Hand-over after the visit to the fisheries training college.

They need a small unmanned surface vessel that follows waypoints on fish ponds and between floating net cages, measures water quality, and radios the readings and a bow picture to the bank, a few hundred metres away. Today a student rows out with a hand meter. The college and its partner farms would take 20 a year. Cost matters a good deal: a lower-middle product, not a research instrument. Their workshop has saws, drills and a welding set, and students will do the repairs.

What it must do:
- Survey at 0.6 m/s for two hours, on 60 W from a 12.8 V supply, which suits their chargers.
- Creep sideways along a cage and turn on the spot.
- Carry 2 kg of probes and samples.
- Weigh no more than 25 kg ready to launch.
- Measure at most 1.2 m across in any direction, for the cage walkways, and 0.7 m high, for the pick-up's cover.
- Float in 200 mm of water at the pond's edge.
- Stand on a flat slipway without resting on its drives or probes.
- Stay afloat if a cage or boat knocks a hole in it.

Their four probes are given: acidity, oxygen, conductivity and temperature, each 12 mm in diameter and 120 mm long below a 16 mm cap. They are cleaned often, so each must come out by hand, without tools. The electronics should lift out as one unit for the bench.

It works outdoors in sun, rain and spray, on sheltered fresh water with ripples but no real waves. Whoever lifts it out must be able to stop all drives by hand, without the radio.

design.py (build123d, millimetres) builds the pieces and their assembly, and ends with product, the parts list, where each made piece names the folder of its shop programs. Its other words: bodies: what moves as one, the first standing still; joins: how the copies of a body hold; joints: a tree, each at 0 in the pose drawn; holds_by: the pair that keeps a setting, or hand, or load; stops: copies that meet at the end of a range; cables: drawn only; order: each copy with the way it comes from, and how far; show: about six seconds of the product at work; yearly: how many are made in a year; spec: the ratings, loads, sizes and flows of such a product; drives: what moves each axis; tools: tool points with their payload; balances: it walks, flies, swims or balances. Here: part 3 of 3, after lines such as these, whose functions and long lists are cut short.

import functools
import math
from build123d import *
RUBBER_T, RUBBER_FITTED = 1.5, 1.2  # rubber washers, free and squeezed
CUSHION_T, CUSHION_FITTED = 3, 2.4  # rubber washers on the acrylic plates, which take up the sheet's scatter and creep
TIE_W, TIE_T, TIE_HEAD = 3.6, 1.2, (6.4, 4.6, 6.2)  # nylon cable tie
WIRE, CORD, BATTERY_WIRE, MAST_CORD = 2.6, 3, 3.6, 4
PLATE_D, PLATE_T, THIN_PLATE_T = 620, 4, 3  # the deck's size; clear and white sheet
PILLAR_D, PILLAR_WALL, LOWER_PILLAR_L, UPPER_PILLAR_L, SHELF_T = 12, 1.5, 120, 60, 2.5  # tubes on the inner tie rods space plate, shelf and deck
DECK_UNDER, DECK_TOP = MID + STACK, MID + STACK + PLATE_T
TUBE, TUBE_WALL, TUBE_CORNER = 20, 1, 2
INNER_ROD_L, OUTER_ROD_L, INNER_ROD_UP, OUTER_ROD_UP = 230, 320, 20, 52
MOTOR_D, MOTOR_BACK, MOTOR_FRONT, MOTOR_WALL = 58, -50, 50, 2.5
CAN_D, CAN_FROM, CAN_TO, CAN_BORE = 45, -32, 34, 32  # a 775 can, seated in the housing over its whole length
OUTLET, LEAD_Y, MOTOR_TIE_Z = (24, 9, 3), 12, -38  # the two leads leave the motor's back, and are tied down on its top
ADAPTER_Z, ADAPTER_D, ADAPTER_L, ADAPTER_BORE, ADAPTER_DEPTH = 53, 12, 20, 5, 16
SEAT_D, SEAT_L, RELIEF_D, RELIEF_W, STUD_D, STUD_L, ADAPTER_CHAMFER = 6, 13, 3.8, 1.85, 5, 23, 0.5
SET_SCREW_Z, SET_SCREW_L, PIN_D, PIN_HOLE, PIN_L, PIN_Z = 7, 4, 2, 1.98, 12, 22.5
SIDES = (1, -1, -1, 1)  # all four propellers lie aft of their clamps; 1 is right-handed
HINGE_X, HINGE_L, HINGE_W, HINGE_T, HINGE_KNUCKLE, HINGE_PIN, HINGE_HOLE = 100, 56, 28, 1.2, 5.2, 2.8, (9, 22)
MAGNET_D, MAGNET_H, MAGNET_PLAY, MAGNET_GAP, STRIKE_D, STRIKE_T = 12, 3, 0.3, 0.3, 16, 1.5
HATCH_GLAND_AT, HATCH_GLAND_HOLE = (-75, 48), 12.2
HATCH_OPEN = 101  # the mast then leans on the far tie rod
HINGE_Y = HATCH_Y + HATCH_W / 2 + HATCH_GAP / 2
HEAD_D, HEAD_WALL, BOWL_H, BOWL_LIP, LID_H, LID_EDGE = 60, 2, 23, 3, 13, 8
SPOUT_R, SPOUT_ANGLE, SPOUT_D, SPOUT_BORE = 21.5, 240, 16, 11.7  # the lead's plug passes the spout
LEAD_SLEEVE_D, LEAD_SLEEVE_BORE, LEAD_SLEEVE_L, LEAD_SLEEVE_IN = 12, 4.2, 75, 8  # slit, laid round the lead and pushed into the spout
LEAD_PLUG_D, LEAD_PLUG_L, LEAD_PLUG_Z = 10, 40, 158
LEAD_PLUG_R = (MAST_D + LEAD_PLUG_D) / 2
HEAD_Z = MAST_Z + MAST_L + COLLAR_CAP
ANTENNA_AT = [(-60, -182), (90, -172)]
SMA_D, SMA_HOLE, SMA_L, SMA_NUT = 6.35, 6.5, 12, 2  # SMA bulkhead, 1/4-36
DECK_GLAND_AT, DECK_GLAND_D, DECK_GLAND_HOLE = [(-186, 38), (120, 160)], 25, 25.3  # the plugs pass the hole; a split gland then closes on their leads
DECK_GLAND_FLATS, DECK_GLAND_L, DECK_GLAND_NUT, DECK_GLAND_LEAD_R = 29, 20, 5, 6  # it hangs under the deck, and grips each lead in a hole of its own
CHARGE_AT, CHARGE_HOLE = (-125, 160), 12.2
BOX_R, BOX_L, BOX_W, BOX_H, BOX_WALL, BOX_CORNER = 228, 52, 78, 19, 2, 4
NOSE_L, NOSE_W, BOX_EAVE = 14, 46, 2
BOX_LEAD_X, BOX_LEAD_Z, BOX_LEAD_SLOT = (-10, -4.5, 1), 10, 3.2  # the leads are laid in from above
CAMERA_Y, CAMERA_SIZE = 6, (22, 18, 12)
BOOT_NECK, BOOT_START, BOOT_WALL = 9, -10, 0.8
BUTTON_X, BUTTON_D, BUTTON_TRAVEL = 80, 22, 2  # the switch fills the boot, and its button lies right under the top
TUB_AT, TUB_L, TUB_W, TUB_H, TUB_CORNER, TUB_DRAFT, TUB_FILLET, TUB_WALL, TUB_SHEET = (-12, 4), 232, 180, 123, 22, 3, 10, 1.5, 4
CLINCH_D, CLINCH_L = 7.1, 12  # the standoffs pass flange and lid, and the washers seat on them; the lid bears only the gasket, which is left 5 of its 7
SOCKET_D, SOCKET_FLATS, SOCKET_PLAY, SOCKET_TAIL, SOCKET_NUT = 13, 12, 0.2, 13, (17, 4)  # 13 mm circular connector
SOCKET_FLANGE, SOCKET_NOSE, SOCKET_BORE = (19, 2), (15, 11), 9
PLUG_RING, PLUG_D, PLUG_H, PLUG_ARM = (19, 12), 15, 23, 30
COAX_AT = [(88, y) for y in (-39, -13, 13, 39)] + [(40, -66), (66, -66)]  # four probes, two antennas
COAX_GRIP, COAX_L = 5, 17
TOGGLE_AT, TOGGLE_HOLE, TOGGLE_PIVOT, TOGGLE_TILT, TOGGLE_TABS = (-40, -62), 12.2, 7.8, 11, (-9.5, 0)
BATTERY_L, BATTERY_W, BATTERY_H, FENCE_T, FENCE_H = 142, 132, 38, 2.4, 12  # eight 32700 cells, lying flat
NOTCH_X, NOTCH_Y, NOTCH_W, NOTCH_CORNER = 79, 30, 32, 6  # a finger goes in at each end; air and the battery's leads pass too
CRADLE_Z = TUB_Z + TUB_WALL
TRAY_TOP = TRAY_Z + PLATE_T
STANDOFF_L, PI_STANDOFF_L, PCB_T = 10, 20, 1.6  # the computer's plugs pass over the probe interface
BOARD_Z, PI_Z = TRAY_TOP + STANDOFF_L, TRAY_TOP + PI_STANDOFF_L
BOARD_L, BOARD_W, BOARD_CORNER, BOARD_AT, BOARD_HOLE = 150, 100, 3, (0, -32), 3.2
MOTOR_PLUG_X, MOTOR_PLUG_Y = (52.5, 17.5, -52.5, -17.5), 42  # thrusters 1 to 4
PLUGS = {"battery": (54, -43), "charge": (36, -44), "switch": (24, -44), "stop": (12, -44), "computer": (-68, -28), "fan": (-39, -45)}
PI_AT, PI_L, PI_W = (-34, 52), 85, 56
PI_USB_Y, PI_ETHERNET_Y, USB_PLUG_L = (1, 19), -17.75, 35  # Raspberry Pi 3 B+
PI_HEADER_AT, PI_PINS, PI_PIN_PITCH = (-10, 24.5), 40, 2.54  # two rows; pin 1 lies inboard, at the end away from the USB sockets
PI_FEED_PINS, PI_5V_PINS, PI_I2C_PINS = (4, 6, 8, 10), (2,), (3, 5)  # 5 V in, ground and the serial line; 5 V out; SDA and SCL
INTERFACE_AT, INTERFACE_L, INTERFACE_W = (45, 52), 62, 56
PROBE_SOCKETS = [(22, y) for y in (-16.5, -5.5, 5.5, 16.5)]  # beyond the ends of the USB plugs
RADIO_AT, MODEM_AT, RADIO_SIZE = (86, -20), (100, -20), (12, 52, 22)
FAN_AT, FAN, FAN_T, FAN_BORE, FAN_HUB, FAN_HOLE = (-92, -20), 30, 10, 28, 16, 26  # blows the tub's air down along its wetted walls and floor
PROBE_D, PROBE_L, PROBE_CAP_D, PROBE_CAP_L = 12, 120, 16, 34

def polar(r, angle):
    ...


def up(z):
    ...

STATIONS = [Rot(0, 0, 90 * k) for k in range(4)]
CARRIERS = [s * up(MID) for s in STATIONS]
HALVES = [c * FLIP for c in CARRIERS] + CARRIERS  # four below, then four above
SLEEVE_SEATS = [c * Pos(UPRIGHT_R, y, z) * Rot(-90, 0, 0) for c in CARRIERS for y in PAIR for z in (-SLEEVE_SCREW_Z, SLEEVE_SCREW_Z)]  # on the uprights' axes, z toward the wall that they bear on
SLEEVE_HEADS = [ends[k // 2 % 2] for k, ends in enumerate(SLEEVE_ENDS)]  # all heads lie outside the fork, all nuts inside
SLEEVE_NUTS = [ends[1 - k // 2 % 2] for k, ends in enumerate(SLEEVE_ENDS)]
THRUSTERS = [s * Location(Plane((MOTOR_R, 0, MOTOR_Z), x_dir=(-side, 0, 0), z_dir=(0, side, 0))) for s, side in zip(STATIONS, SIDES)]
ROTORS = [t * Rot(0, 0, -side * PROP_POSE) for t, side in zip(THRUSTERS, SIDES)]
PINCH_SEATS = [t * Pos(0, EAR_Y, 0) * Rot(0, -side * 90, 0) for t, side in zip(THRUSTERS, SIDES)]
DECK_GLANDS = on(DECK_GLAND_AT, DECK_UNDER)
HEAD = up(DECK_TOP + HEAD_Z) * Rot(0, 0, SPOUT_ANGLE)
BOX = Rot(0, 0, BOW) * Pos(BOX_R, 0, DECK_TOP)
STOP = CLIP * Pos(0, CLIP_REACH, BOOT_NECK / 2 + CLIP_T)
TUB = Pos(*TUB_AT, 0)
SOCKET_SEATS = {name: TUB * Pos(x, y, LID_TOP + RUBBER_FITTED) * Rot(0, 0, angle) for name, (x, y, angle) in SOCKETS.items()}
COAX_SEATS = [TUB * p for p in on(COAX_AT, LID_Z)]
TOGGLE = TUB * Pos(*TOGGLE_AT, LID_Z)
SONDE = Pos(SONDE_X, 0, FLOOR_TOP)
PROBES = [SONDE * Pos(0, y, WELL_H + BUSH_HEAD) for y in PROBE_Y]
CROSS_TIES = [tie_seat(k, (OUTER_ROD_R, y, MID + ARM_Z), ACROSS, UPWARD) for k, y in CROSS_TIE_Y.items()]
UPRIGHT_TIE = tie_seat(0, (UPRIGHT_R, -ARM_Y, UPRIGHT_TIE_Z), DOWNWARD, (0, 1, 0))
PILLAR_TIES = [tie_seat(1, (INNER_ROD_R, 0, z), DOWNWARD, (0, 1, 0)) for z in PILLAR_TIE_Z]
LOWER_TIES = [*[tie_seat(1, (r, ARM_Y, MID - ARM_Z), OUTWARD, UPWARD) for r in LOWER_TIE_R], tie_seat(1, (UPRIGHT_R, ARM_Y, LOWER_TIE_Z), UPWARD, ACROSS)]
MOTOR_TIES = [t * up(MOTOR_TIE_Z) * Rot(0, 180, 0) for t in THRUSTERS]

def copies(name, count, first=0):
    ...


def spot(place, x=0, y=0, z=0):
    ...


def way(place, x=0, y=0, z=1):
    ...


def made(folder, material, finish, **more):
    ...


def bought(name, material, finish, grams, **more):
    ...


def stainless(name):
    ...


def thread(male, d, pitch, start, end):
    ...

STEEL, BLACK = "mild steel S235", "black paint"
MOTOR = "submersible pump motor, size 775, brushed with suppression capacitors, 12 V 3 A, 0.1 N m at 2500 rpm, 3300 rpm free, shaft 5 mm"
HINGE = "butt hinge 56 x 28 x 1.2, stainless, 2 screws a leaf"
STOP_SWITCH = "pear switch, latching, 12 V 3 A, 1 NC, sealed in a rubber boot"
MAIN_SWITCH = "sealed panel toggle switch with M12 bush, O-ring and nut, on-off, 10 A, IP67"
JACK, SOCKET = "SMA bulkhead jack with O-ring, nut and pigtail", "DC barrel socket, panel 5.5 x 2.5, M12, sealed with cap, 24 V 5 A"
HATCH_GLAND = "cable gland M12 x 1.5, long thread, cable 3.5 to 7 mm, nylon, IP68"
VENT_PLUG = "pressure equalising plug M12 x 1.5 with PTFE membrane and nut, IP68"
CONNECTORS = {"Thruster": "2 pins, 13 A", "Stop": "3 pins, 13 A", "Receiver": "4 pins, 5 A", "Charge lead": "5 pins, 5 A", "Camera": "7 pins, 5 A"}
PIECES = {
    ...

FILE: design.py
    "Bottom plate": made("bottom_plate", "acrylic", "clear"),
    "Frame arm": made("frame_arm", STEEL, BLACK),
    "Upright": made("upright", STEEL, BLACK),
    "Lower upright": made("lower_upright", STEEL, BLACK),
    "Cross piece": made("cross_piece", STEEL, BLACK),
    "Sleeve": made("sleeve", STEEL, BLACK),

    "Carrier tie": made("carrier_tie", STEEL, BLACK),
    "Carrier arm": made("carrier_arm", STEEL, BLACK),
    "Rod spacer": made("rod_spacer", "stainless steel 316", "stainless steel"),
    "Crush tube": made("crush_tube", "stainless steel 316", "stainless steel"),
    "Plate limiter": made("plate_limiter", "stainless steel 316", "stainless steel"),
    "Lower pillar": made("lower_pillar", "aluminium 6063-T6", "aluminium"),
    "Upper pillar": made("upper_pillar", "aluminium 6063-T6", "aluminium"),
    "Shelf": made("shelf", "aluminium 5052-H32", "aluminium"),
    "Rubber foot": bought("rubber end cap for an M8 rod, 16 x 14", "rubber EPDM", "black rubber", 3),
    "Motor plate": made("motor_plate", "acrylic", "clear"),
    "Motor clamp": made("motor_clamp", "ASA", "#e9e63c plastic"),
    "Thruster motor housing": bought(MOTOR, "ASA", "#c8202a plastic", 105),
    "Thruster motor stator": bought(MOTOR, "steel", "zinc steel", 220),
    "Thruster motor rotor": bought(MOTOR, "stainless steel 316", "stainless steel", 115),
    "Thruster motor seal": bought(MOTOR, "rubber NBR", "black rubber", 1),
    "Shaft adapter": made("shaft_adapter", "stainless steel 316", "stainless steel", threads=thread(True, STUD_D, 0.8, ADAPTER_L + SEAT_L + RELIEF_W, ADAPTER_L + STUD_L)),
    "Right propeller": made("right_propeller", "PA12", "black plastic"),
    "Left propeller": made("left_propeller", "PA12", "black plastic"),
    "Propeller guard": made("propeller_guard", "PA12", "black plastic"),
    "Hinge deck leaf": bought(HINGE, "stainless steel 304", "stainless steel", 12),
    "Hinge hatch leaf": bought(HINGE, "stainless steel 304", "stainless steel", 9),
    "Handle": bought("bow handle 62 mm with screw plates, stainless", "stainless steel 304", "stainless steel", 23),
    "Catch": made("catch", "PA12", "black plastic"),
    "Catch magnet": {"bought": f"MAGNET {MAGNET_D}x{MAGNET_H}"},
    "Catch strike": bought(f"strike disc for magnets, {STRIKE_D} x {STRIKE_T}, ferritic stainless", "stainless steel 430", "stainless steel", 2.3),
    **{name: bought("large washer ISO 7093, 5.3 x 15 x 1.2", "stainless steel 316", "stainless steel", 1.5) for name in ("Arm washer", "Carrier washer", "Carrier top washer")},
    "Lid washer": bought("large washer ISO 7093, 4.3 x 12 x 1", "stainless steel 316", "stainless steel", 0.8),
    "Plate washer": bought("penny washer 8.4 x 20 x 1.5", "stainless steel 316", "stainless steel", 3.1),
    **{name: bought(f"rubber washer {size} x {CUSHION_T}", "rubber EPDM", "black rubber", grams) for name, size, grams in (("Cushion washer", "8 x 15", 0.44), ("Plate cushion washer", "12 x 20", 0.7))},
    **{f"{name} cable tie": bought(f"cable tie {TIE_W} x {length}, nylon, UV-stabilised, 180 N", "PA6", finish, grams, flexible=True)
       for name, length, finish, grams in (("Frame", 140, "black plastic", 0.6), ("Pillar", 140, "black plastic", 0.4), ("Motor", 300, "#c8202a plastic", 1.1))},
    "Hatch gland": bought(HATCH_GLAND, "PA6", "black plastic", 5, threads=thread(True, 12, 1.5, 0, -11)),
    "Hatch gland nut": bought(HATCH_GLAND, "PA6", "black plastic", 1, threads=thread(False, 12, 1.5, 0, 5)),
    **{name: bought(f"rubber washer {size} x {RUBBER_T}", "rubber EPDM", "black rubber", grams)
       for name, size, grams in (("Vent seal", "12 x 16", 0.15), ("Handle seal", "3 x 6", 0.04), ("Hatch gland seal", "12 x 16", 0.15), ("Socket seal", "13 x 18", 0.2))},
    "Mast foot": made("mast_foot", "PA12", "#c81e32 plastic"),
    "Mast backing": made("mast_backing", "acrylic", "clear"),
    "Mast": made("mast", "PVC", "white plastic"),
    "Mast collar": made("mast_collar", "ASA", "black plastic"),
    "Head bowl": made("head_bowl", "PA12", "#e4e4ee plastic"),
    "Head lid": made("head_lid", "PA12", "#e4e4ee plastic"),
    "Satellite receiver": bought("GNSS receiver with compass, 50 mm puck, 5 V 0.3 W", "ABS", "black plastic", 26),
    "Lead sleeve": bought("slit rubber cable sleeve 12 x 4.2 x 75", "rubber EPDM", "black rubber", 8),
    "Lead plug": bought("in-line waterproof plug and socket, 4 pins, on its lead", "TPU", "black plastic", 4),
    "Antenna jack": bought(JACK, "brass", "nickel", 4, threads=thread(True, SMA_D, 0.706, 0, SMA_L)),
    "Antenna jack nut": bought(JACK, "brass", "nickel", 0.4, threads=thread(False, SMA_D, 0.706, 0, SMA_NUT)),
    "Lid jack": bought(JACK, "brass", "nickel", 4, threads=thread(True, SMA_D, 0.706, 0, SMA_L)),
    "Lid jack nut": bought(JACK, "brass", "nickel", 0.4, threads=thread(False, SMA_D, 0.706, 0, SMA_NUT)),
    "Coaxial plug": bought("SMA plug, sealed, on its lead", "brass", "nickel", 3, threads=thread(False, SMA_D, 0.706, 0, COAX_GRIP)),
    "Antenna": bought("rod antenna, SMA, 700 to 2700 MHz", "TPU", "black plastic", 18, threads=thread(False, SMA_D, 0.706, 0, 7)),
    **{name: bought(f"split cable gland M25 x 1.5 with slit insert for {leads} leads, nylon", "PA6", "black plastic", 15, threads=thread(True, DECK_GLAND_D, 1.5, 0, PLATE_T + DECK_GLAND_NUT + 1))
       for name, leads in (("Deck gland", 7), ("Thruster gland", 2))},
    "Deck gland nut": bought("split lock nut M25 x 1.5, nylon", "PA6", "black plastic", 1.4, threads=thread(False, DECK_GLAND_D, 1.5, 0, DECK_GLAND_NUT)),
    "Charging socket": bought(SOCKET, "PA6", "black plastic", 6, threads=thread(True, 12, 1, 0, -10)),
    "Charging socket nut": bought(SOCKET, "PA6", "black plastic", 1, threads=thread(False, 12, 1, 0, 2.5)),
    "Camera box": made("camera_box", "PA12", "#d8d6d2 plastic"),
    "Camera lid": made("camera_lid", "acrylic", "white plastic"),
    "Camera": bought("miniature USB camera, sealed, 5 V 1 W", "ASA", "black plastic", 9),
    "P-clip": bought("P-clip 9 mm, band 10 wide, M5, stainless", "stainless steel 304", "stainless steel", 3.6),
    "Stop switch boot": bought(STOP_SWITCH, "rubber CR", "#f4d818 rubber", 6),
    "Stop switch": bought(STOP_SWITCH, "PA6", "black plastic", 22),
    "Stop button": bought(STOP_SWITCH, "PA6", "red plastic", 3),
    "Switch saddle": made("switch_saddle", "acrylic", "clear"),
    "Bottle cup": made("bottle_cup", "PVC", "white plastic"),
    "Tub": made("tub", "PETG", "#dfe0ec plastic"),
    "Tub gasket": made("tub_gasket", "foam", "#d8d4e0 foam"),
    "Tub lid": made("tub_lid", "acrylic", "white plastic"),
    **{f"{name} socket": bought(f"circular connector 13 mm, panel socket, keyed, {pins}, nylon, IP68", "PA6", "light grey plastic", 4,
                                threads=thread(True, SOCKET_D, 1, 0, -SOCKET_TAIL) + thread(True, SOCKET_NOSE[0], 1, SOCKET_FLANGE[1], SOCKET_NOSE[1])) for name, pins in CONNECTORS.items()},
    **{f"{name} plug": bought(f"circular connector 13 mm, angled cable plug, wired by hand and potted, keyed, {pins}, nylon, IP68", "PA6", "light grey plastic", 10,
                              threads=thread(False, SOCKET_NOSE[0], 1, SOCKET_FLANGE[1] + 1, SOCKET_NOSE[1])) for name, pins in CONNECTORS.items()},
    "Socket nut": bought("panel nut M13 x 1, nylon", "PA6", "light grey plastic", 0.6, threads=thread(False, SOCKET_D, 1, 0, SOCKET_NUT[1])),
    "Pressure vent": bought(VENT_PLUG, "PA6", "light grey plastic", 3, threads=thread(True, 12, 1.5, 0, -10)),
    "Pressure vent nut": bought(VENT_PLUG, "PA6", "light grey plastic", 1, threads=thread(False, 12, 1.5, 0, 5)),
    "Battery cradle": made("battery_cradle", "PETG", "light grey plastic"),
    "Battery": bought("lithium iron phosphate battery 12.8 V 12 Ah, flat pack, with 30 A protection board and thermistor", "PVC", "#2c5fb0 plastic", 1200),
    "Battery pad": made("battery_pad", "foam", "dark grey foam"),
    "Tray": made("tray", "acrylic", "white plastic"),
    "Control board": made("control_board", "FR4", "green"),
    "Computer": bought("single-board computer Raspberry Pi 3 B+, 5 V 4 W", "FR4", "#1f7a3a plastic", 50),
    "Probe interface": bought("isolated four-channel probe interface module, I2C, 5 V 0.6 W", "FR4", "#202a44 plastic", 40),
    "Telemetry radio": bought("telemetry radio 915 MHz, USB, 5 V 0.5 W", "ABS", "black plastic", 18),
    "Cellular modem": bought("LTE modem, USB, 5 V 2 W", "ABS", "white plastic", 25),
    "Fan": bought("axial fan 30 x 30 x 10, 5 V 0.6 W, 7 m3/h", "PBT-GF30", "black plastic", 8),
    "Main switch": bought(MAIN_SWITCH, "bakelite", "black plastic", 20, threads=thread(True, 12, 1, 0.5, 12)),
    "Main switch lever": bought(MAIN_SWITCH, "brass", "chrome", 5),
    "Main switch nut": bought(MAIN_SWITCH, "brass", "nickel", 1, threads=thread(False, 12, 1, 0, 2.5)),
    "Probe holder": made("probe_holder", "PA12", "grey plastic"),
    "Probe bush": bought("push-in rubber bush for a 15 mm hole, bore 11.5", "rubber EPDM", "black rubber", 1),
    "pH probe": bought("pH sensor, submersible, 12 x 120 mm", "PPSU", "#2060c0 plastic", 45),
    "Oxygen probe": bought("dissolved oxygen sensor, galvanic, submersible, 12 x 120 mm", "PPSU", "#d8b820 plastic", 50),
    "Conductivity probe": bought("conductivity and TDS sensor, submersible, 12 x 120 mm", "PPSU", "#208050 plastic", 45),
    "Temperature probe": bought("PT1000 temperature sensor, submersible, 12 x 120 mm", "PPSU", "black plastic", 40),
    "Standoff": bought("brass board pillar M3 x 10, tapped through", "brass", "brass", 1.8, threads=thread(False, 3, 0.5, 0, STANDOFF_L)),
    "Computer standoff": bought("brass board pillar M2.5 x 20, tapped through", "brass", "brass", 2.9, threads=thread(False, 2.5, 0.45, 0, PI_STANDOFF_L)),
    **{name: {"bought": "INSERT M4x8"} for name in ("Clamp insert", "Cradle insert", "Guard insert")},
    "Foot insert": {"bought": "INSERT M3x5"},
    **{name: stainless(size) for size, names in {
        "ISO7045 M5x40": ["Arm screw", "Sleeve screw", "Carrier screw"], "ISO7045 M5x35": ["Pinch screw"],
        "ISO7089 M5": ["Hub washer", "Arm head washer", "Sleeve washer"],
        "ISO7040 M5": ["Arm nut", "Sleeve nut", "Carrier nut", "Pinch nut", "Hub nut"],
        f"ROD M8x{OUTER_ROD_L}": ["Outer tie rod"], f"ROD M8x{INNER_ROD_L}": ["Inner tie rod"],
        "ISO7089 M8": ["Web washer", "Frame washer", "Counter washer", "Backing washer"], "ISO4035 M8": ["Counter nut"], "ISO7040 M8": ["Web nut", "Frame nut", "Plate nut"],
        "ISO7045 M4x12": ["Lid screw"], "ISO7045 M4x35": ["Guard screw"], "ISO7045 M4x14": ["Clamp screw", "Tray screw"], "ISO7045 M4x16": ["Holder screw"], "DIN137 M4": ["Clamp lock washer", "Tray lock washer", "Lid lock washer", "Guard lock washer"],
        "ISO7089 M4": ["Holder washer", "Clamp washer", "Tray washer", "Guard washer"], "ISO10511 M4": ["Holder nut"], f"STANDOFF M4x{CLINCH_L}": ["Shelf standoff"],
        f"ISO4026 M3x{SET_SCREW_L}": ["Set screw, thread lock"], "ISO2338 2x12": ["Drive pin"],
        "ISO7045 M3x20": ["Fan screw"],
        "ISO7045 M3x12": ["Handle screw", "Hinge screw", "Catch screw", "Foot screw"], "ISO7045 M3x35": ["Box screw"], "ISO7045 M3x8": ["Standoff screw"], "ISO7045 M3x6": ["Board screw"],
        "ISO7089 M3": ["Handle washer", "Box washer", "Hinge washer", "Foot washer", "Catch washer"], "ISO10511 M3": ["Hinge nut", "Handle nut", "Catch nut", "Box nut", "Fan nut"],
        "ISO7045 M2.5x8": ["Computer standoff screw", "Computer screw"]}.items() for name in names},
}

PROPELLERS = ["Right propeller-1", "Left propeller-1", "Left propeller-2", "Right propeller-2"]
PROBE_COPIES = ["pH probe-1", "Oxygen probe-1", "Conductivity probe-1", "Temperature probe-1"]
TURNING = ["Thruster motor rotor", "Shaft adapter", "Set screw, thread lock", "Drive pin", "Hub washer", "Hub nut"]
BODIES = {
    "hull": [],
    **{f"rotor {k + 1}": [f"{name}-{k + 1}" for name in TURNING] + [PROPELLERS[k]] for k in range(4)},
    "hatch": ["Hatch-1", "Handle-1", "Hatch gland seal-1", "Hatch gland-1", "Hatch gland nut-1", "Mast foot-1", "Mast-1", "Mast collar-1", "Head bowl-1", "Satellite receiver-1", "Head lid-1", "Lead sleeve-1", "Lead plug-1",
              "Mast backing-1", "Catch-1", "Catch magnet-1", *copies("Catch screw", 2), *copies("Catch washer", 2), *copies("Catch nut", 2),
              *copies("Hinge hatch leaf", 2), *copies("Hinge washer", 4, 4), *copies("Hinge screw", 4, 4), *copies("Hinge nut", 4, 4),
              *[c for name in ("Handle seal", "Handle screw", "Handle washer", "Handle nut", "Foot insert", "Foot washer", "Foot screw") for c in copies(name, 4)]],
    "stop button": ["Stop button-1"], "switch lever": ["Main switch lever-1"],
}

UPRIGHTS = copies("Lower upright", 8) + copies("Upright", 8)
TIED = {"Frame cable tie": ["Cross piece-5", "Cross piece-7", "Upright-1", "Frame arm-3", "Frame arm-3", "Lower upright-3"],
        "Pillar cable tie": ["Lower pillar-2"] * 2, "Motor cable tie": copies("Thruster motor housing", 4)}

# Frames and carriers are TIG welded in jigs, then dipped in zinc flake and powder coated.
JOINS = [
    *[[f"Frame arm-{k + 1}", other, "weld"] for k in range(16) for other in (UPRIGHTS[k], f"Cross piece-{k // 2 + 1}")],
    *[[f"Sleeve-{k + 1}", other, "weld"] for k in range(8) for other in (f"Carrier arm-{k + 1}", f"Carrier tie-{k // 2 + 1}")],
    # Hot-air welded with polyethylene rod, all round both ends, so that no water reaches the foam
    *[[f"Web liner-{k + 1}", f"Lifebuoy ring-{k // 4 + 1}", "weld"] for k in range(8)],
    *[[f"{name}-{k + 1}", host, "tie"] for name, hosts in TIED.items() for k, host in enumerate(hosts)],
    *[[f"Motor clamp-{k}", f"Thruster motor housing-{k}", "clamp"] for k in range(1, 5)], ["P-clip-1", "Stop switch boot-1", "clamp"],
    *[[f"Drive pin-{k}", f"Shaft adapter-{k}", "press"] for k in range(1, 5)], *[[c, "Shelf-1", "press"] for c in copies("Shelf standoff", 10)],
    # Rubber parts, pushed into their holes or stretched over their seats
    *[[bush, other, "press"] for bush, probe_copy in zip(copies("Probe bush", 4), PROBE_COPIES) for other in ("Probe holder-1", probe_copy)],
    *[[f"Rubber foot-{k}", f"Outer tie rod-{k}", "press"] for k in range(1, 5)], ["Lead sleeve-1", "Head bowl-1", "press"],
    *[[f"Clamp insert-{k + 1}", f"Motor clamp-{k // 2 + 1}", "press"] for k in range(8)],
    *[[f"Guard insert-{k + 1}", f"Propeller guard-{k // 2 + 1}", "press"] for k in range(8)],
    *[[c, "Battery cradle-1", "press"] for c in copies("Cradle insert", 4)], *[[c, "Mast foot-1", "press"] for c in copies("Foot insert", 4)],
    # Two-part acrylic adhesive
    *[[c, "Deck-1", "glue"] for c in copies("Bottle cup", 6)],
    ["Hatch ledge-1", "Deck-1", "glue"], ["Switch saddle-1", "Deck-1", "glue"], ["Battery cradle-1", "Tub-1", "glue"],
    ["Mast backing-1", "Hatch-1", "glue"], ["Catch magnet-1", "Catch-1", "glue"], ["Catch strike-1", "Deck-1", "glue"],
    ["Mast-1", "Mast foot-1", "glue"], ["Mast collar-1", "Mast-1", "glue"], ["Head bowl-1", "Mast collar-1", "glue"],
    # Neutral silicone, which is cut to part them; it also seals and locks the screws of handle and mast foot
    ["Handle-1", "Hatch-1", "glue"], ["Mast foot-1", "Hatch-1", "glue"], ["Head lid-1", "Head bowl-1", "glue"],
    ["Satellite receiver-1", "Head bowl-1", "glue"], ["Camera-1", "Camera box-1", "glue"], ["Telemetry radio-1", "Tray-1", "glue"], ["Cellular modem-1", "Tray-1", "glue"],
    # Contact adhesive on the neoprene boot
    ["Stop switch boot-1", "Switch saddle-1", "glue"],
    # Self-adhesive sponge
    ["Tub gasket-1", "Tub-1", "glue"], *[[c, "Tray-1", "glue"] for c in copies("Battery pad", 2)],
]

ABOVE, BELOW = [0, 0, 1], [0, 0, -1]


def put(what, side=ABOVE, travel=40):
    return {"put": [what] if isinstance(what, str) else what, "from": side, "travel": travel}


def first(name):
    return {"put": [name]}


def half_frame(k):
    return {"group": f"frame {k + 1}", "steps": [
        first(f"Cross piece-{k + 1}"), put(copies("Frame arm", 2, 2 * k), way(HALVES[k])), put(UPRIGHTS[2 * k:2 * k + 2], way(HALVES[k], 1, 0, 0))]}


def carrier(k):
    return {"group": f"carrier {k + 1}", "steps": [
        first(f"Carrier tie-{k + 1}"), put(copies("Sleeve", 2, 2 * k), ABOVE, 60), put(copies("Carrier arm", 2, 2 * k), way(CARRIERS[k], 1, 0, 0))]}


def frames_on_plate(start, side, other):
    return [put([f"@frame {k + 1}"], side, 130) for k in range(start, start + 4)], [
        put(copies("Crush tube", 8, 2 * start), other, 30), put(copies("Cushion washer", 8, 2 * start), other, 15),
        put(copies("Arm head washer", 8, 2 * start), side, 15), put(copies("Arm screw", 8, 2 * start), side, 45),
        put(copies("Arm washer", 8, 2 * start), other, 15), put(copies("Arm nut", 8, 2 * start), other, 15), put(copies("Rod spacer", 4, start), ABOVE, 25)]


def propeller_guard(k):
    return {"group": f"guard {k + 1}", "steps": [first(f"Propeller guard-{k + 1}"), put(copies("Guard insert", 2, 2 * k), way(THRUSTERS[k], z=-1), 12)]}


def thruster(k):
    n, aft, fore, pinch = k + 1, way(THRUSTERS[k]), way(THRUSTERS[k], z=-1), PINCH_SEATS[k]
    return {"group": f"thruster {n}", "steps": [
        first(f"Motor clamp-{n}"), put(copies("Clamp insert", 2, 2 * k), ABOVE, 12),
        put([f"Thruster motor {part}-{n}" for part in ("housing", "stator", "seal", "rotor")], fore, 90),
        put(f"Pinch screw-{n}", way(pinch)), put(f"Pinch nut-{n}", way(pinch, z=-1), 15),
        put(f"Shaft adapter-{n}", aft, 20), put([f"Set screw, thread lock-{n}"], way(ROTORS[k], 0, 1, 0), 10), put(f"Drive pin-{n}", way(ROTORS[k], 0, 1, 0), 15),
        put(PROPELLERS[k], aft, 30), put(f"Hub washer-{n}", aft, 15), put(f"Hub nut-{n}", aft, 15),
        put(f"@guard {n}", aft, 100), put(copies("Guard washer", 2, 2 * k), fore, 15), put(copies("Guard lock washer", 2, 2 * k), fore, 15), put(copies("Guard screw", 2, 2 * k), fore, 45)]}


def lifebuoy(k):
    return {"group": f"ring {k + 1}", "steps": [{"put": [f"Lifebuoy ring-{k + 1}", *copies("Reflective tape", 4, 4 * k)]}, put(copies("Web liner", 4, 4 * k), ABOVE, 50)]}


def sleeve_bolts(k):
    """The two of one sleeve, from the k-th on."""
    head, nut = way(SLEEVE_HEADS[k]), way(SLEEVE_NUTS[k])
    return [put(copies("Crush tube", 2, 16 + k), way(SLEEVE_SEATS[k], z=-1), 30), put(copies("Sleeve washer", 2, k), head, 15), put(copies("Sleeve screw", 2, k), head, 45),
            put(copies("Sleeve washer", 2, 16 + k), nut, 15), put(copies("Sleeve nut", 2, k), nut, 15)]


def connectors(half):
    return [c for name in CONNECTORS for c in copies(f"{name} {half}", 4 if name == "Thruster" else 1)]


PLATE_STACK = ("limiter", "cushion washer", "washer", "nut")
(LOWER_FRAMES, LOWER_BOLTS), (UPPER_FRAMES, UPPER_BOLTS) = frames_on_plate(0, BELOW, ABOVE), frames_on_plate(4, ABOVE, BELOW)
# Tightening torques: M8 10 N m and M5 4 N m, on pillars, spacers and crush tubes; the lid's M4 1 N m, on its standoffs.
# Screws that clamp plastic take 0.5 N m (M4, and the pinch screws) or 0.25 N m (M3), which keeps it under 15 MPa.
ORDER = [
    *[half_frame(k) for k in range(8)], *[carrier(k) for k in range(4)], *[propeller_guard(k) for k in range(4)], *[thruster(k) for k in range(4)],
    lifebuoy(0), lifebuoy(1),
    {"group": "rings", "steps": [
        first("@ring 1"), put("@ring 2"), put(copies("Outer tie rod", 4), ABOVE, 320),
        *[put(copies(name, 4, start), side, 120) for start, side in ((0, BELOW), (4, ABOVE)) for name in ("Web washer", "Web nut", "Counter nut")]]},
    {"group": "tray", "steps": [
        first("Tray-1"), put(copies("Battery pad", 2), BELOW), put("Fan-1"), put(copies("Fan screw", 2)), put(copies("Fan nut", 2), BELOW, 12),
        put(copies("Standoff", 10) + copies("Computer standoff", 4)), put(copies("Standoff screw", 10) + copies("Computer standoff screw", 4), BELOW, 12),
        put(["Control board-1", "Computer-1", "Probe interface-1", "Telemetry radio-1", "Cellular modem-1"]), put(copies("Board screw", 10) + copies("Computer screw", 4), ABOVE, 12)]},
    {"group": "cradle", "steps": [first("Battery cradle-1"), put(copies("Cradle insert", 4), ABOVE, 12)]},
    {"group": "tub", "steps": [
        first("Tub-1"), put("@cradle", ABOVE, 130), put("Battery-1", ABOVE, 130), put("@tray", ABOVE, 100),
        *[put(copies(f"Tray {name}", 4), ABOVE, 15) for name in ("washer", "lock washer", "screw")], put("Tub gasket-1")]},
    {"group": "lid", "steps": [
        first("Tub lid-1"), put(["Vent seal-1", *copies("Socket seal", 8)], ABOVE, 15), put(["Pressure vent-1", *connectors("socket")], ABOVE, 20),
        put(["Pressure vent nut-1", *copies("Socket nut", 8)], BELOW, 15), put(copies("Lid jack", 6), BELOW, 15), put(copies("Lid jack nut", 6), ABOVE, 15),
        put(["Main switch-1", "Main switch lever-1"], BELOW), put("Main switch nut-1")]},
    {"group": "shelf", "steps": [first("Shelf-1"), put(copies("Shelf standoff", 10), BELOW, 12)]},
    {"group": "holder", "steps": [first("Probe holder-1"), put(copies("Probe bush", 4), ABOVE, 12)]},
    {"group": "foot", "steps": [first("Mast foot-1"), put(copies("Foot insert", 4), BELOW, 12)]},
    {"group": "catch", "steps": [first("Catch-1"), put("Catch magnet-1", BELOW, 12)]},
    {"group": "hatch", "steps": [
        first("Hatch-1"), put("Mast backing-1", BELOW), put("@catch"), put(copies("Catch screw", 2), ABOVE, 15), put(copies("Catch washer", 2), BELOW, 15), put(copies("Catch nut", 2), BELOW, 15),
        put("@foot"), put(["Handle-1", "Hatch gland seal-1"]), put("Hatch gland-1"),
        put(copies("Foot washer", 4), BELOW), put(copies("Foot screw", 4) + ["Hatch gland nut-1"], BELOW, 15),
        put(copies("Handle seal", 4), ABOVE, 15), put(copies("Handle screw", 4), ABOVE, 15), put(copies("Handle washer", 4), BELOW, 15), put(copies("Handle nut", 4), BELOW, 15),
        put("Mast-1"), put("Mast collar-1"), put("Head bowl-1"), put("Satellite receiver-1"), put("Lead sleeve-1", BELOW, 15), put("Head lid-1"),
        put("Lead plug-1", way(HEAD, 1, 0, 0))]},
    {"group": "stop switch", "steps": [{"put": ["Stop switch-1", "Stop button-1", "Stop switch boot-1"]}, put("P-clip-1", way(STOP, -1, 0, 0), 20)]},
    {"group": "deck", "steps": [
        first("Deck-1"), put("Hatch ledge-1", BELOW), put(["Switch saddle-1", "Catch strike-1", *copies("Bottle cup", 6)]), *UPPER_FRAMES, put("@stop switch"), *UPPER_BOLTS,
        put(["Deck gland-1", "Thruster gland-1"], BELOW, 15), put(copies("Deck gland nut", 2), ABOVE, 15),
        put(["Charging socket-1", "Camera box-1"]), put(copies("Antenna jack", 2) + ["Charging socket nut-1"], BELOW, 25),
        put(copies("Antenna jack nut", 2)), {"put": ["Camera-1"], "path": [[round(8 * v, 2) for v in way(BOX, -1, 0, 0)], [0, 0, 30]]}, put("Camera lid-1"),
        put(copies("Box screw", 4)), put(copies("Box washer", 4), BELOW, 15), put(copies("Box nut", 4), BELOW, 15),
        put("@hatch"), put(["Hinge deck leaf-1", "Hinge hatch leaf-1"]), put(["Hinge deck leaf-2", "Hinge hatch leaf-2"]),
        put(copies("Hinge washer", 8), BELOW), put(copies("Hinge screw", 8), BELOW), put(copies("Hinge nut", 8), ABOVE, 15)]},
    first("Bottom plate-1"), *LOWER_FRAMES, *LOWER_BOLTS,
    put("@holder", ABOVE, 50), put(copies("Holder screw", 2), ABOVE, 20), put(copies("Holder washer", 2), BELOW, 15), put(copies("Holder nut", 2), BELOW, 15),
    put(copies("Inner tie rod", 4)), *[put(copies(f"Plate {name}", 4), BELOW, 60) for name in PLATE_STACK],
    put(copies("Backing washer", 4), ABOVE, 230), put(copies("Lower pillar", 4), ABOVE, 230), put("@shelf", ABOVE, 100), put(copies("Upper pillar", 4), ABOVE, 100), put(copies("Backing washer", 4, 4)),
    put("@tub", ABOVE, 140), put("@lid"), *[put(copies(f"Lid {name}", 10), ABOVE, 15) for name in ("washer", "lock washer", "screw")],
    put(PROBE_COPIES, ABOVE, 130), put(connectors("plug") + copies("Coaxial plug", 6), ABOVE, 15),
    put(copies("Counter washer", 4), ABOVE, 15), put("@rings", ABOVE, 280), put(copies("Counter washer", 4, 4), ABOVE, 90),
    # The carriers hang loose and the frames can shift on their rubber washers, so that the outer rods and then the uprights' bevels find their places in turn.
    *[put(f"@carrier {k + 1}", ABOVE, 200) for k in range(4)], put("@deck", ABOVE, 260),
    # Pillars and sleeve screws set the frames' height; the rings carry no clamping force.
    *[put(copies(f"Plate {name}", 4, 4)) for name in PLATE_STACK], *[step for k in range(0, 16, 2) for step in sleeve_bolts(k)],
    # Each counter nut is run up to its cross piece, and the frame nut is tightened against it, on the rod spacer. Web nuts only touch their liners.
    *[put(copies(name, 4, start), side, 60) for start, side in ((0, BELOW), (4, ABOVE)) for name in ("Frame washer", "Frame nut")],
    put(copies("Rubber foot", 4), BELOW), put(copies("Motor plate", 4), BELOW),
    put(copies("Crush tube", 16, 32), BELOW, 30), put(copies("Cushion washer", 16, 16), BELOW, 15),
    put(copies("Carrier top washer", 16)), put(copies("Carrier screw", 16), ABOVE, 45), put(copies("Carrier washer", 16), BELOW), put(copies("Carrier nut", 16), BELOW),
    *[put(f"@thruster {k + 1}", BELOW) for k in range(4)], *[put(copies(f"Clamp {name}", 8)) for name in ("washer", "lock washer", "screw")],
    *[{"put": copies(name, len(hosts)), "in_place": "tied"} for name, hosts in TIED.items()],
    put(copies("Antenna", 2), ABOVE, 15),
]


def mark(place, x=0, y=0, z=0, heading=ABOVE, body="hull"):
    """Where a cable is held, and the way it runs there."""
    return [(body, Vector(spot(place, x, y, z)), Vector(way(place, *heading)))]


def loose(place, *points, body="hull"):
    return [(body, Vector(spot(place, *p)), None) for p in points]


def lead(d, colour, *stretches):
    marks, through = [m for stretch in stretches for m in stretch], []
    for k, (body, point, heading) in enumerate(marks):
        if heading is None:
            heading = ((point - marks[k - 1][1]).normalized() + (marks[k + 1][1] - point).normalized()).normalized()
        through.append([body, [round(v, 2) for v in point], [round(v, 3) for v in heading]])
    return {"d": d, "finish": f"{colour} rubber", "through": through}


RED, BLUE = "#d0202c", "#2858c8"
DECK, TRAY = up(DECK_TOP), TUB * up(TRAY_TOP)
BOARD, COMPUTER, INTERFACE = (TUB * Pos(*p, z + PCB_T) for p, z in ((BOARD_AT, BOARD_Z), (PI_AT, PI_Z), (INTERFACE_AT, BOARD_Z)))
RADIOS = [TRAY * Pos(*at, RADIO_SIZE[2] / 2) for at in (RADIO_AT, MODEM_AT)]
CAMERA_BACK = BOX_L / 2 + NOSE_L - CAMERA_SIZE[0]


def beside(place, k, x=0, y=0, z=0):
    """The place for the k-th of several cables that run side by side."""
    return place * Pos(k * x, k * y, k * z)


def to_socket(name, y=0):
    return mark(SOCKET_SEATS[name], 0, y, -SOCKET_TAIL)


def from_plug(name, y=0):
    return mark(SOCKET_SEATS[name], PLUG_ARM, y, PLUG_H, (1, 0, 0))


def to_jack(k):
    return mark(COAX_SEATS[k], z=-12)


def from_coax_plug(k):
    return mark(COAX_SEATS[k], z=SMA_L - COAX_GRIP + COAX_L)


def onto_deck(gland, angle=None):
    x, y = (0, 0) if angle is None else polar(DECK_GLAND_LEAD_R, angle)
    return [m for z in (-DECK_GLAND_L, PLATE_T + DECK_GLAND_NUT + 1) for m in mark(DECK_GLANDS[gland], x, y, z)]


def tied(seat, side, host=TUBE):
    """Under a cable tie, on one side of its middle."""
    return [m for z in (-TIE_W, TIE_W) for m in mark(seat, side * WIRE / 2, (host + WIRE) / 2, z)]


def inlet(name, x=0, z=7):
    return mark(BOARD * Pos(*PLUGS[name]), x, 0, z)


def header(pins, heading=ABOVE):
    """Amid those pins of the computer's header."""
    column = sum((pin - 1) // 2 for pin in pins) / len(pins) - (PI_PINS / 2 - 1) / 2
    row = sum(0.5 - pin % 2 for pin in pins) / len(pins)
    return mark(COMPUTER * Pos(*PI_HEADER_AT), column * PI_PIN_PITCH, row * PI_PIN_PITCH, 8.5, heading)


def usb(stack, z):
    return [m for x in (PI_L / 2, PI_L / 2 + USB_PLUG_L) for m in mark(COMPUTER, x, PI_USB_Y[stack], z, (1, 0, 0))]


def into_box(hole):
    return [m for y in (-BOX_W / 2 - 2, -BOX_W / 2 + 14) for m in mark(BOX, BOX_LEAD_X[hole], y, BOX_LEAD_Z, (0, 1, 0))]


def thruster_wire(k, pole, *stretches):
    """pole: -1 the red wire, on the motor's inner terminal; 1 the blue one. It passes under the motor's tie, and loops back into the outlet."""
    side, bend = -pole * SIDES[k], ((MOTOR_D + WIRE) / 2 - LEAD_Y) / 2
    loop = THRUSTERS[k] * Pos(side * WIRE / 2, LEAD_Y + bend, MOTOR_BACK - OUTLET[2])
    return lead(WIRE, BLUE if pole > 0 else RED, from_plug(f"thruster {k + 1}", -2 * pole), *stretches, tied(MOTOR_TIES[k], -side, MOTOR_D),
                *[mark(loop * Rot(-angle, 0, 0), y=bend, heading=BELOW) for angle in range(0, 181, 45)])


# Rails. Battery: 12.8 V, 12 Ah, 30 A, by two 3.3 mm2 wires to J5.
#   Motor rail: 12.8 V, 12 A running and 23.4 A at most, through the 25 A fuse and relay K1; its capacitors are first charged through the stop switch and 220 ohms.
#   Control rail: 12.8 V, 1.5 A, straight from the battery through a 3 A fuse of its own and the main switch (two wires on J7), so that it outlives the motor fuse.
#   Logic rail: 5 V, 3 A, from the step-down converter on the control rail; J9 takes it and the serial line to the computer, J10 to the fan.
#   Charging: 14.6 V, 2 A, from the deck socket to J6, behind a diode and a 3 A fuse.
# Thrusters 1 to 4 (3 A running): each a bridge of four transistors whose driver has a charge pump and chops the current at 5.8 A,
#   a 4 A fuse, and a red and a blue 1 mm2 wire on J1 to J4. The driver's shunt amplifier tells the controller of a fouled propeller. They have no brakes and no encoders.
# Stop switch: a two-core lead on J8, in series with K1's coil, so that it cuts all four drives; the controller can open K1 too.
# Probes: a coaxial lead each to the probe interface, which has a 5 V lead and an I2C lead from the computer.
# The computer's header takes one plug on pins 1 to 10: J9's lead, pin for pin, on 4 (5 V), 6 (ground), 8 (TXD) and 10 (RXD); I2C on 3 and 5; the interface's ground on 9;
#   and on 2, in one crimp contact, the 5 V for interface and camera.
# Satellite receiver, camera, radio and modem: a USB lead each to the computer; the camera also has a 5 V lead from its header.
# Antennas: a coaxial pigtail each to the radio and the modem.
# Every outside lead ends in a plug on the tub's lid, and a tail runs on from each socket.
# The thrusters' wires are cut to length and laid on the side away from the propellers: between two grips, none is long enough to reach one.
# A tie takes any pull before it reaches a motor, and a gland or tie before it reaches a plug.
OUTSIDE_LEADS = [
    *[thruster_wire(0, p, loose(beside(DECK, p, 1.5, -1.5), (58, 124, -40), (102, 152, -41)), onto_deck(1, 135 - 90 * p),
                    loose(beside(DECK, p, -1.5, 1), (135, 178, 20), (172, 215, 6)),
                    loose(beside(DECK, p, 1.5, 1.5), (202, 202, 4), (215, 150, 4), (207, 90, 4), (207, 48, 4), (231, 22, 4), (285, 27, 7), (316, 39, 22), (336, 41, 23)), tied(CROSS_TIES[0], p),
                    loose(beside(DECK, p, 1, 1), (350, 7, 23), (365, -7, 17), (373, -30, -8)), tied(UPRIGHT_TIE, -p),
                    loose(beside(THRUSTERS[0], p, -1.5, 0, 1), (100, 124, -29), (78, 68, -26), (26, 35, -19))) for p in (-1, 1)],
    # The second thruster's wires run down a pillar and along the top of the lower frame's arm, where the ring shields them
    *[thruster_wire(1, p, loose(beside(DECK, p, 1.5), (-8, 134, -39), (-16, 180, -58)), *[tied(seat, -p, PILLAR_D) for seat in PILLAR_TIES],
                    loose(beside(STATIONS[1], p, -1, 1), (213, 12, 76), (232, 33, 70), (251, 46, 66)), *[tied(seat, p) for seat in LOWER_TIES[:2]],
                    loose(beside(STATIONS[1], p, -1, 1), (343, 44, 66), (366, 38, 79)), tied(LOWER_TIES[2], p),
                    loose(beside(THRUSTERS[1], p, -1, 1, -1), (-89, 56, -33), (-26, 36, -19))) for p in (-1, 1)],
    thruster_wire(2, -1, loose(DECK, (-146, 40, -40), (-176, 42, -42)), onto_deck(0, 150),
                  loose(DECK, (-205, 28, 21), (-232, -4, 7), (-268, -24, 3), (-300, -25, 3), (-320, -12, 13), (-335, 5, 22)), tied(CROSS_TIES[1], -1),
                  loose(DECK, (-348, 39, 23), (-363, 37, 21), (-377, 20, 4), (-390, -14, -30), (-400, -58, -76), (-411, -70, -112), (-445, -44, -139)), loose(THRUSTERS[2], (-16, 35, -21))),
    thruster_wire(2, 1, loose(DECK, (-146, 36, -33), (-172, 45, -39)), onto_deck(0, 90),
                  loose(DECK, (-203, 30, 25), (-230, -8, 11), (-266, -28, 3), (-301, -29, 4), (-322, -14, 18), (-336, 5, 25)), tied(CROSS_TIES[1], 1),
                  loose(DECK, (-351, 40, 26), (-367, 37, 26), (-382, 21, 13), (-400, 1, -12), (-427, -17, -58), (-470, -36, -78), (-494, -59, -83), (-503, -66, -104), (-510, -46, -129)),
                  loose(THRUSTERS[2], (13, 40, -23), (5, 33, -24))),
    thruster_wire(3, -1, loose(DECK, (-151, 12, -38), (-176, 25, -41)), onto_deck(0, 270), loose(DECK, (-187, 14, 22), (-183, -25, 8), (-190, -70, 8), (-192, -106, 10)),
                  into_box(0), mark(BOX, BOX_LEAD_X[0], BOX_W / 2 + 2, BOX_LEAD_Z, (0, 1, 0)),
                  loose(DECK, (-118, -208, 8), (-132, -273, 3), (-143, -315, -16), (-131, -354, -72), (-96, -412, -131)), loose(THRUSTERS[3], (39, 37, -43), (16, 32, -21))),
    thruster_wire(3, 1, loose(DECK, (-150, 8, -44), (-181, 24, -44)), onto_deck(0, 210),
                  loose(DECK, (-200, 18, 23), (-222, -20, 30), (-240, -55, 36), (-258, -99, 22), (-260, -132, 8), (-268, -184, -1), (-263, -230, -18), (-229, -284, -50),
                        (-184, -324, -98), (-150, -372, -130), (-100, -428, -144)), loose(THRUSTERS[3], (34, 38, -44), (12, 34, -21))),
    lead(CORD, "#f4d818", from_plug("stop"), loose(DECK, (-162, -11, -44), (-182, 20, -49)), onto_deck(0),
         loose(DECK, (-187, 18, 23), (-192, -30, 15), (-194, -62, 18), (-206, -78, 24)), mark(STOP, BOOT_START, heading=(1, 0, 0))),
    lead(WIRE, RED, from_plug("camera", 2), loose(DECK, (-159, -36, -34), (-174, 16, -39)), onto_deck(0, 330),
         loose(DECK, (-183, 18, 20), (-191, -24, 6), (-200, -70, 6), (-200, -108, 10)), into_box(1), mark(BOX, CAMERA_BACK, CAMERA_Y + 3, BOX_LEAD_Z, (1, 0, 0))),
    lead(WIRE, RED, from_plug("camera", -2), loose(DECK, (-154, -31, -30), (-170, 22, -39)), onto_deck(0, 30),
         loose(DECK, (-180, 22, 24), (-194, -28, 10), (-206, -70, 10), (-205, -110, 10)), into_box(2), mark(BOX, CAMERA_BACK, CAMERA_Y - 4, BOX_LEAD_Z, (1, 0, 0))),
    # The charging lead is soldered to the deck socket's tags once that is in
    lead(CORD, "black", from_plug("charge"), loose(DECK, (-54, 124, -38), (-106, 152, -48)), mark(Pos(*CHARGE_AT, DECK_TOP), z=-24)),

    # Each probe's lead hangs in a loop, long enough to draw the probe out through the hatch
    *[lead(CORD, "black", from_coax_plug(k), loose(DECK, (94, COAX_AT[k][1] + TUB_AT[1], -20)), loose(place, (2, 0, 80), (38, 0, 60), (52, 0, 4), (37, 0, -10), (22, 0, 4)),
           mark(place, 26, 0, PROBE_CAP_L + 8), loose(place, (13, 0, PROBE_CAP_L + 21)), mark(place, z=PROBE_CAP_L + 8, heading=BELOW)) for k, place in enumerate(PROBES)],
    *[lead(CORD, "black", from_coax_plug(4 + k), loose(DECK, *points), mark(Pos(*ANTENNA_AT[k], DECK_UNDER), z=-12))
      for k, points in enumerate([[(22, -80, -21), (-12, -124, -34), (-50, -168, -36)], [(57, -80, -21), (72, -120, -32), (86, -156, -35)]])],
    # The receiver's lower lead is threaded through the gland before its plug is wired. It lies in a loop on the lid, which it pays out as the hatch opens.
    lead(MAST_CORD, "black", from_plug("receiver"), loose(DECK, (28, 12, -38), (30, -22, -44), (-10, -40, -47), (-54, -24, -46), (-70, 14, -42), (-74, 38, -31)),
         *[mark(Pos(*HATCH_GLAND_AT, DECK_TOP), z=z, body="hatch") for z in (-11, 19)], loose(DECK, (-62, 32, 43), (-32, -2, 50), body="hatch"),
         *[mark(HEAD, r, 0, z - HEAD_Z, body="hatch")
           for r, z in ((LEAD_PLUG_R, 96), (LEAD_PLUG_R, LEAD_PLUG_Z + LEAD_PLUG_L), (SPOUT_R, HEAD_Z + LEAD_SLEEVE_IN - LEAD_SLEEVE_L - 1), (SPOUT_R, HEAD_Z + BOWL_H - 1))]),
]
INSIDE_LEADS = [
    *[lead(WIRE, BLUE if p > 0 else RED, mark(BOARD, MOTOR_PLUG_X[k] + 2.5 * p, MOTOR_PLUG_Y, 8), loose(beside(TRAY, p, 1.5, -1.5 * (k < 2) + 1.5 * (k > 1)), point), to_socket(f"thruster {k + 1}", -2 * p))
      for k, point in enumerate([(48, 32, 46), (14, 32, 48), (-70, 20, 46), (-52, 6, 46)]) for p in (-1, 1)],
    lead(CORD, "#f4d818", inlet("stop"), loose(TRAY, (2, -62, 40), (-64, -32, 48)), to_socket("stop")),
    lead(CORD, "black", inlet("charge"), loose(TRAY, (30, -58, 46), (-4, -10, 56), (-20, 38, 50)), to_socket("charge")),
    lead(WIRE, RED, usb(0, 12), loose(TRAY, (56, 48, 44), (40, 18, 56), (-20, -24, 54), (-68, -48, 52)), to_socket("camera", 2)),
    lead(WIRE, RED, header(PI_5V_PINS), loose(TRAY, (-70, 58, 52), (-98, 18, 42), (-96, -36, 46)), to_socket("camera", -2)),
    lead(CORD, "black", usb(1, 12), loose(TRAY, (56, 65, 44), (40, 52, 56), (12, 38, 55), (-8, 26, 52)), to_socket("receiver")),
    *[lead(CORD, "black", mark(INTERFACE, *PROBE_SOCKETS[k], 10), loose(beside(TRAY, k, 3, 18, 0), (74, 0, 43)), to_jack(k)) for k in range(4)],
    *[lead(CORD, "black", mark(radio, 0, -RADIO_SIZE[1] / 2 - 6, 0, (0, -1, 0)), loose(beside(TRAY, k, 14, -2), (81, -68, 22), (56, -68, 44)), to_jack(4 + k)) for k, radio in enumerate(RADIOS)],
    *[lead(CORD, "black", usb(k, 4), loose(beside(TRAY, k, 2, 18, -3), (57, 44, 30)), loose(beside(TRAY, k, 4, 4, -3), (67, 27, 28)), loose(radio, (-3, 39, 5)), mark(radio, 0, RADIO_SIZE[1] / 2, 0, (0, -1, 0))) for k, radio in enumerate(RADIOS)],
    *[lead(BATTERY_WIRE, colour, mark(TUB * up(CRADLE_Z), BATTERY_L / 2, NOTCH_Y + 9 + 2.5 * p, 25, (1, 0, 0)), *[mark(TRAY, 88, NOTCH_Y + 9 + 2.5 * p, z) for z in (-6, 12)],
           loose(beside(TRAY, p, 2.5, 0, 1), (86, 16, 38), (72, -36, 44), (59, -64, 46)), mark(BOARD * Pos(*PLUGS["battery"]), 3.6 * p, 0, 14, BELOW)) for p, colour in ((1, RED), (-1, "black"))],
    *[lead(WIRE, RED, inlet("switch", 2 * p), loose(beside(TRAY, p, 2, 2), (8, -73, 38), (-28, -66, 34)), mark(TOGGLE, tab, 0, -28)) for p, tab in zip((-1, 1), TOGGLE_TABS)],
    lead(CORD, "grey", inlet("computer"), loose(TRAY, (-70, -40, 40), (-55, 56, 48)), header(PI_FEED_PINS, BELOW)),
    *[lead(CORD, "grey", header(pins), loose(TRAY, arch), loose(beside(TRAY, k, -3, -3, 3), (-14, 66, 45), (8, 42, 42)), mark(INTERFACE, -26, -12 - 5 * k, 0, BELOW))
      for k, (pins, arch) in enumerate([(PI_5V_PINS, (-56, 80, 58)), (PI_I2C_PINS, (-53, 74, 54))])],
    lead(WIRE, RED, inlet("fan"), loose(TRAY, (-54, -75, 32), (-84, -62, 16)), mark(TRAY * Pos(*FAN_AT), 0, -FAN / 2, 3, (0, 1, 0))),
]
CABLES = OUTSIDE_LEADS + INSIDE_LEADS

product = {
    "name": "Water quality monitoring surface vessel (unmanned boat)",
    "yearly": 20,
    "pieces": PIECES,
    "bodies": BODIES,
    "joins": JOINS,
    "joints": [
        *[{"name": f"thruster {k + 1}", "type": "hinge", "on": "hull", "moves": f"rotor {k + 1}", "at": spot(t, z=CAN_TO), "axis": way(t)} for k, t in enumerate(THRUSTERS)],
        {"name": "hatch", "type": "hinge", "on": "hull", "moves": "hatch", "at": [0, HINGE_Y, DECK_TOP + HINGE_KNUCKLE / 2], "axis": [-1, 0, 0], "range": [0, HATCH_OPEN],
         "holds_by": "hand"},
        {"name": "stop", "type": "slide", "on": "hull", "moves": "stop button", "at": spot(STOP, BUTTON_X), "axis": BELOW, "range": [0, BUTTON_TRAVEL], "holds_by": ["Stop button-1", "Stop switch-1"]},
        {"name": "main switch", "type": "hinge", "on": "hull", "moves": "switch lever", "at": spot(TOGGLE, z=TOGGLE_PIVOT), "axis": way(TOGGLE, 0, 1, 0), "range": [0, 2 * TOGGLE_TILT],
         "holds_by": ["Main switch lever-1", "Main switch-1"]},
    ],
    "stops": [{"joint": "hatch", "at": 0, "between": ["Hatch-1", "Hatch ledge-1"]}, {"joint": "hatch", "at": HATCH_OPEN, "between": ["Mast-1", "Outer tie rod-2"]}],
    # Direct drive: 0.036 N m an ampere and 1.05 ohms. 0.1 N m at 3 A and 39 W gives about 14 N at 2,500 rpm in water, with the can 41 K over the water;
    # a pair then drives the hull at 0.7 m/s, before what the guards cost. The drivers' 5.8 A limit sets the peak, and 3,300 rpm is the free speed.
    "drives": [{"joint": f"thruster {k}", "by": [f"Thruster motor stator-{k}", f"Thruster motor rotor-{k}"], "rated": 0.1, "peak": 0.2, "speed": 19800, "brake": False} for k in range(1, 5)],
    # The whole payload is taken at the probes, which is harder on the balance than bottles in their cups.
    "tools": [{"on": "Probe holder-1", "at": spot(SONDE), "payload_kg": 2}],
    "balances": True,
    "cables": CABLES,
    "order": ORDER,
    "show": [
        {"move": {f"thruster {k + 1}": -1080 * side for k, side in enumerate(SIDES)}, "seconds": 2, "steady": True},
        {"move": {f"thruster {k + 1}": -1080 * side + 720 * side * (-1) ** k for k, side in enumerate(SIDES)}, "seconds": 1.5, "steady": True},
        {"move": {f"thruster {k + 1}": -1080 * side + 720 * side * (-1) ** k + 720 for k, side in enumerate(SIDES)}, "seconds": 1.5, "steady": True},
        {"move": {"hatch": 75}, "seconds": 1}, {"move": {"hatch": 0}, "seconds": 1},
    ],
    # 60 W is a survey at 0.6 m/s on one pair, before what the guards cost, with 9 W of electronics; two hours of it take 80% of the battery.
    "spec": {"grams": 16500, "volts": 12.8, "watts": 60, "run_hours": 2, "use": "outdoor, wet"},
}
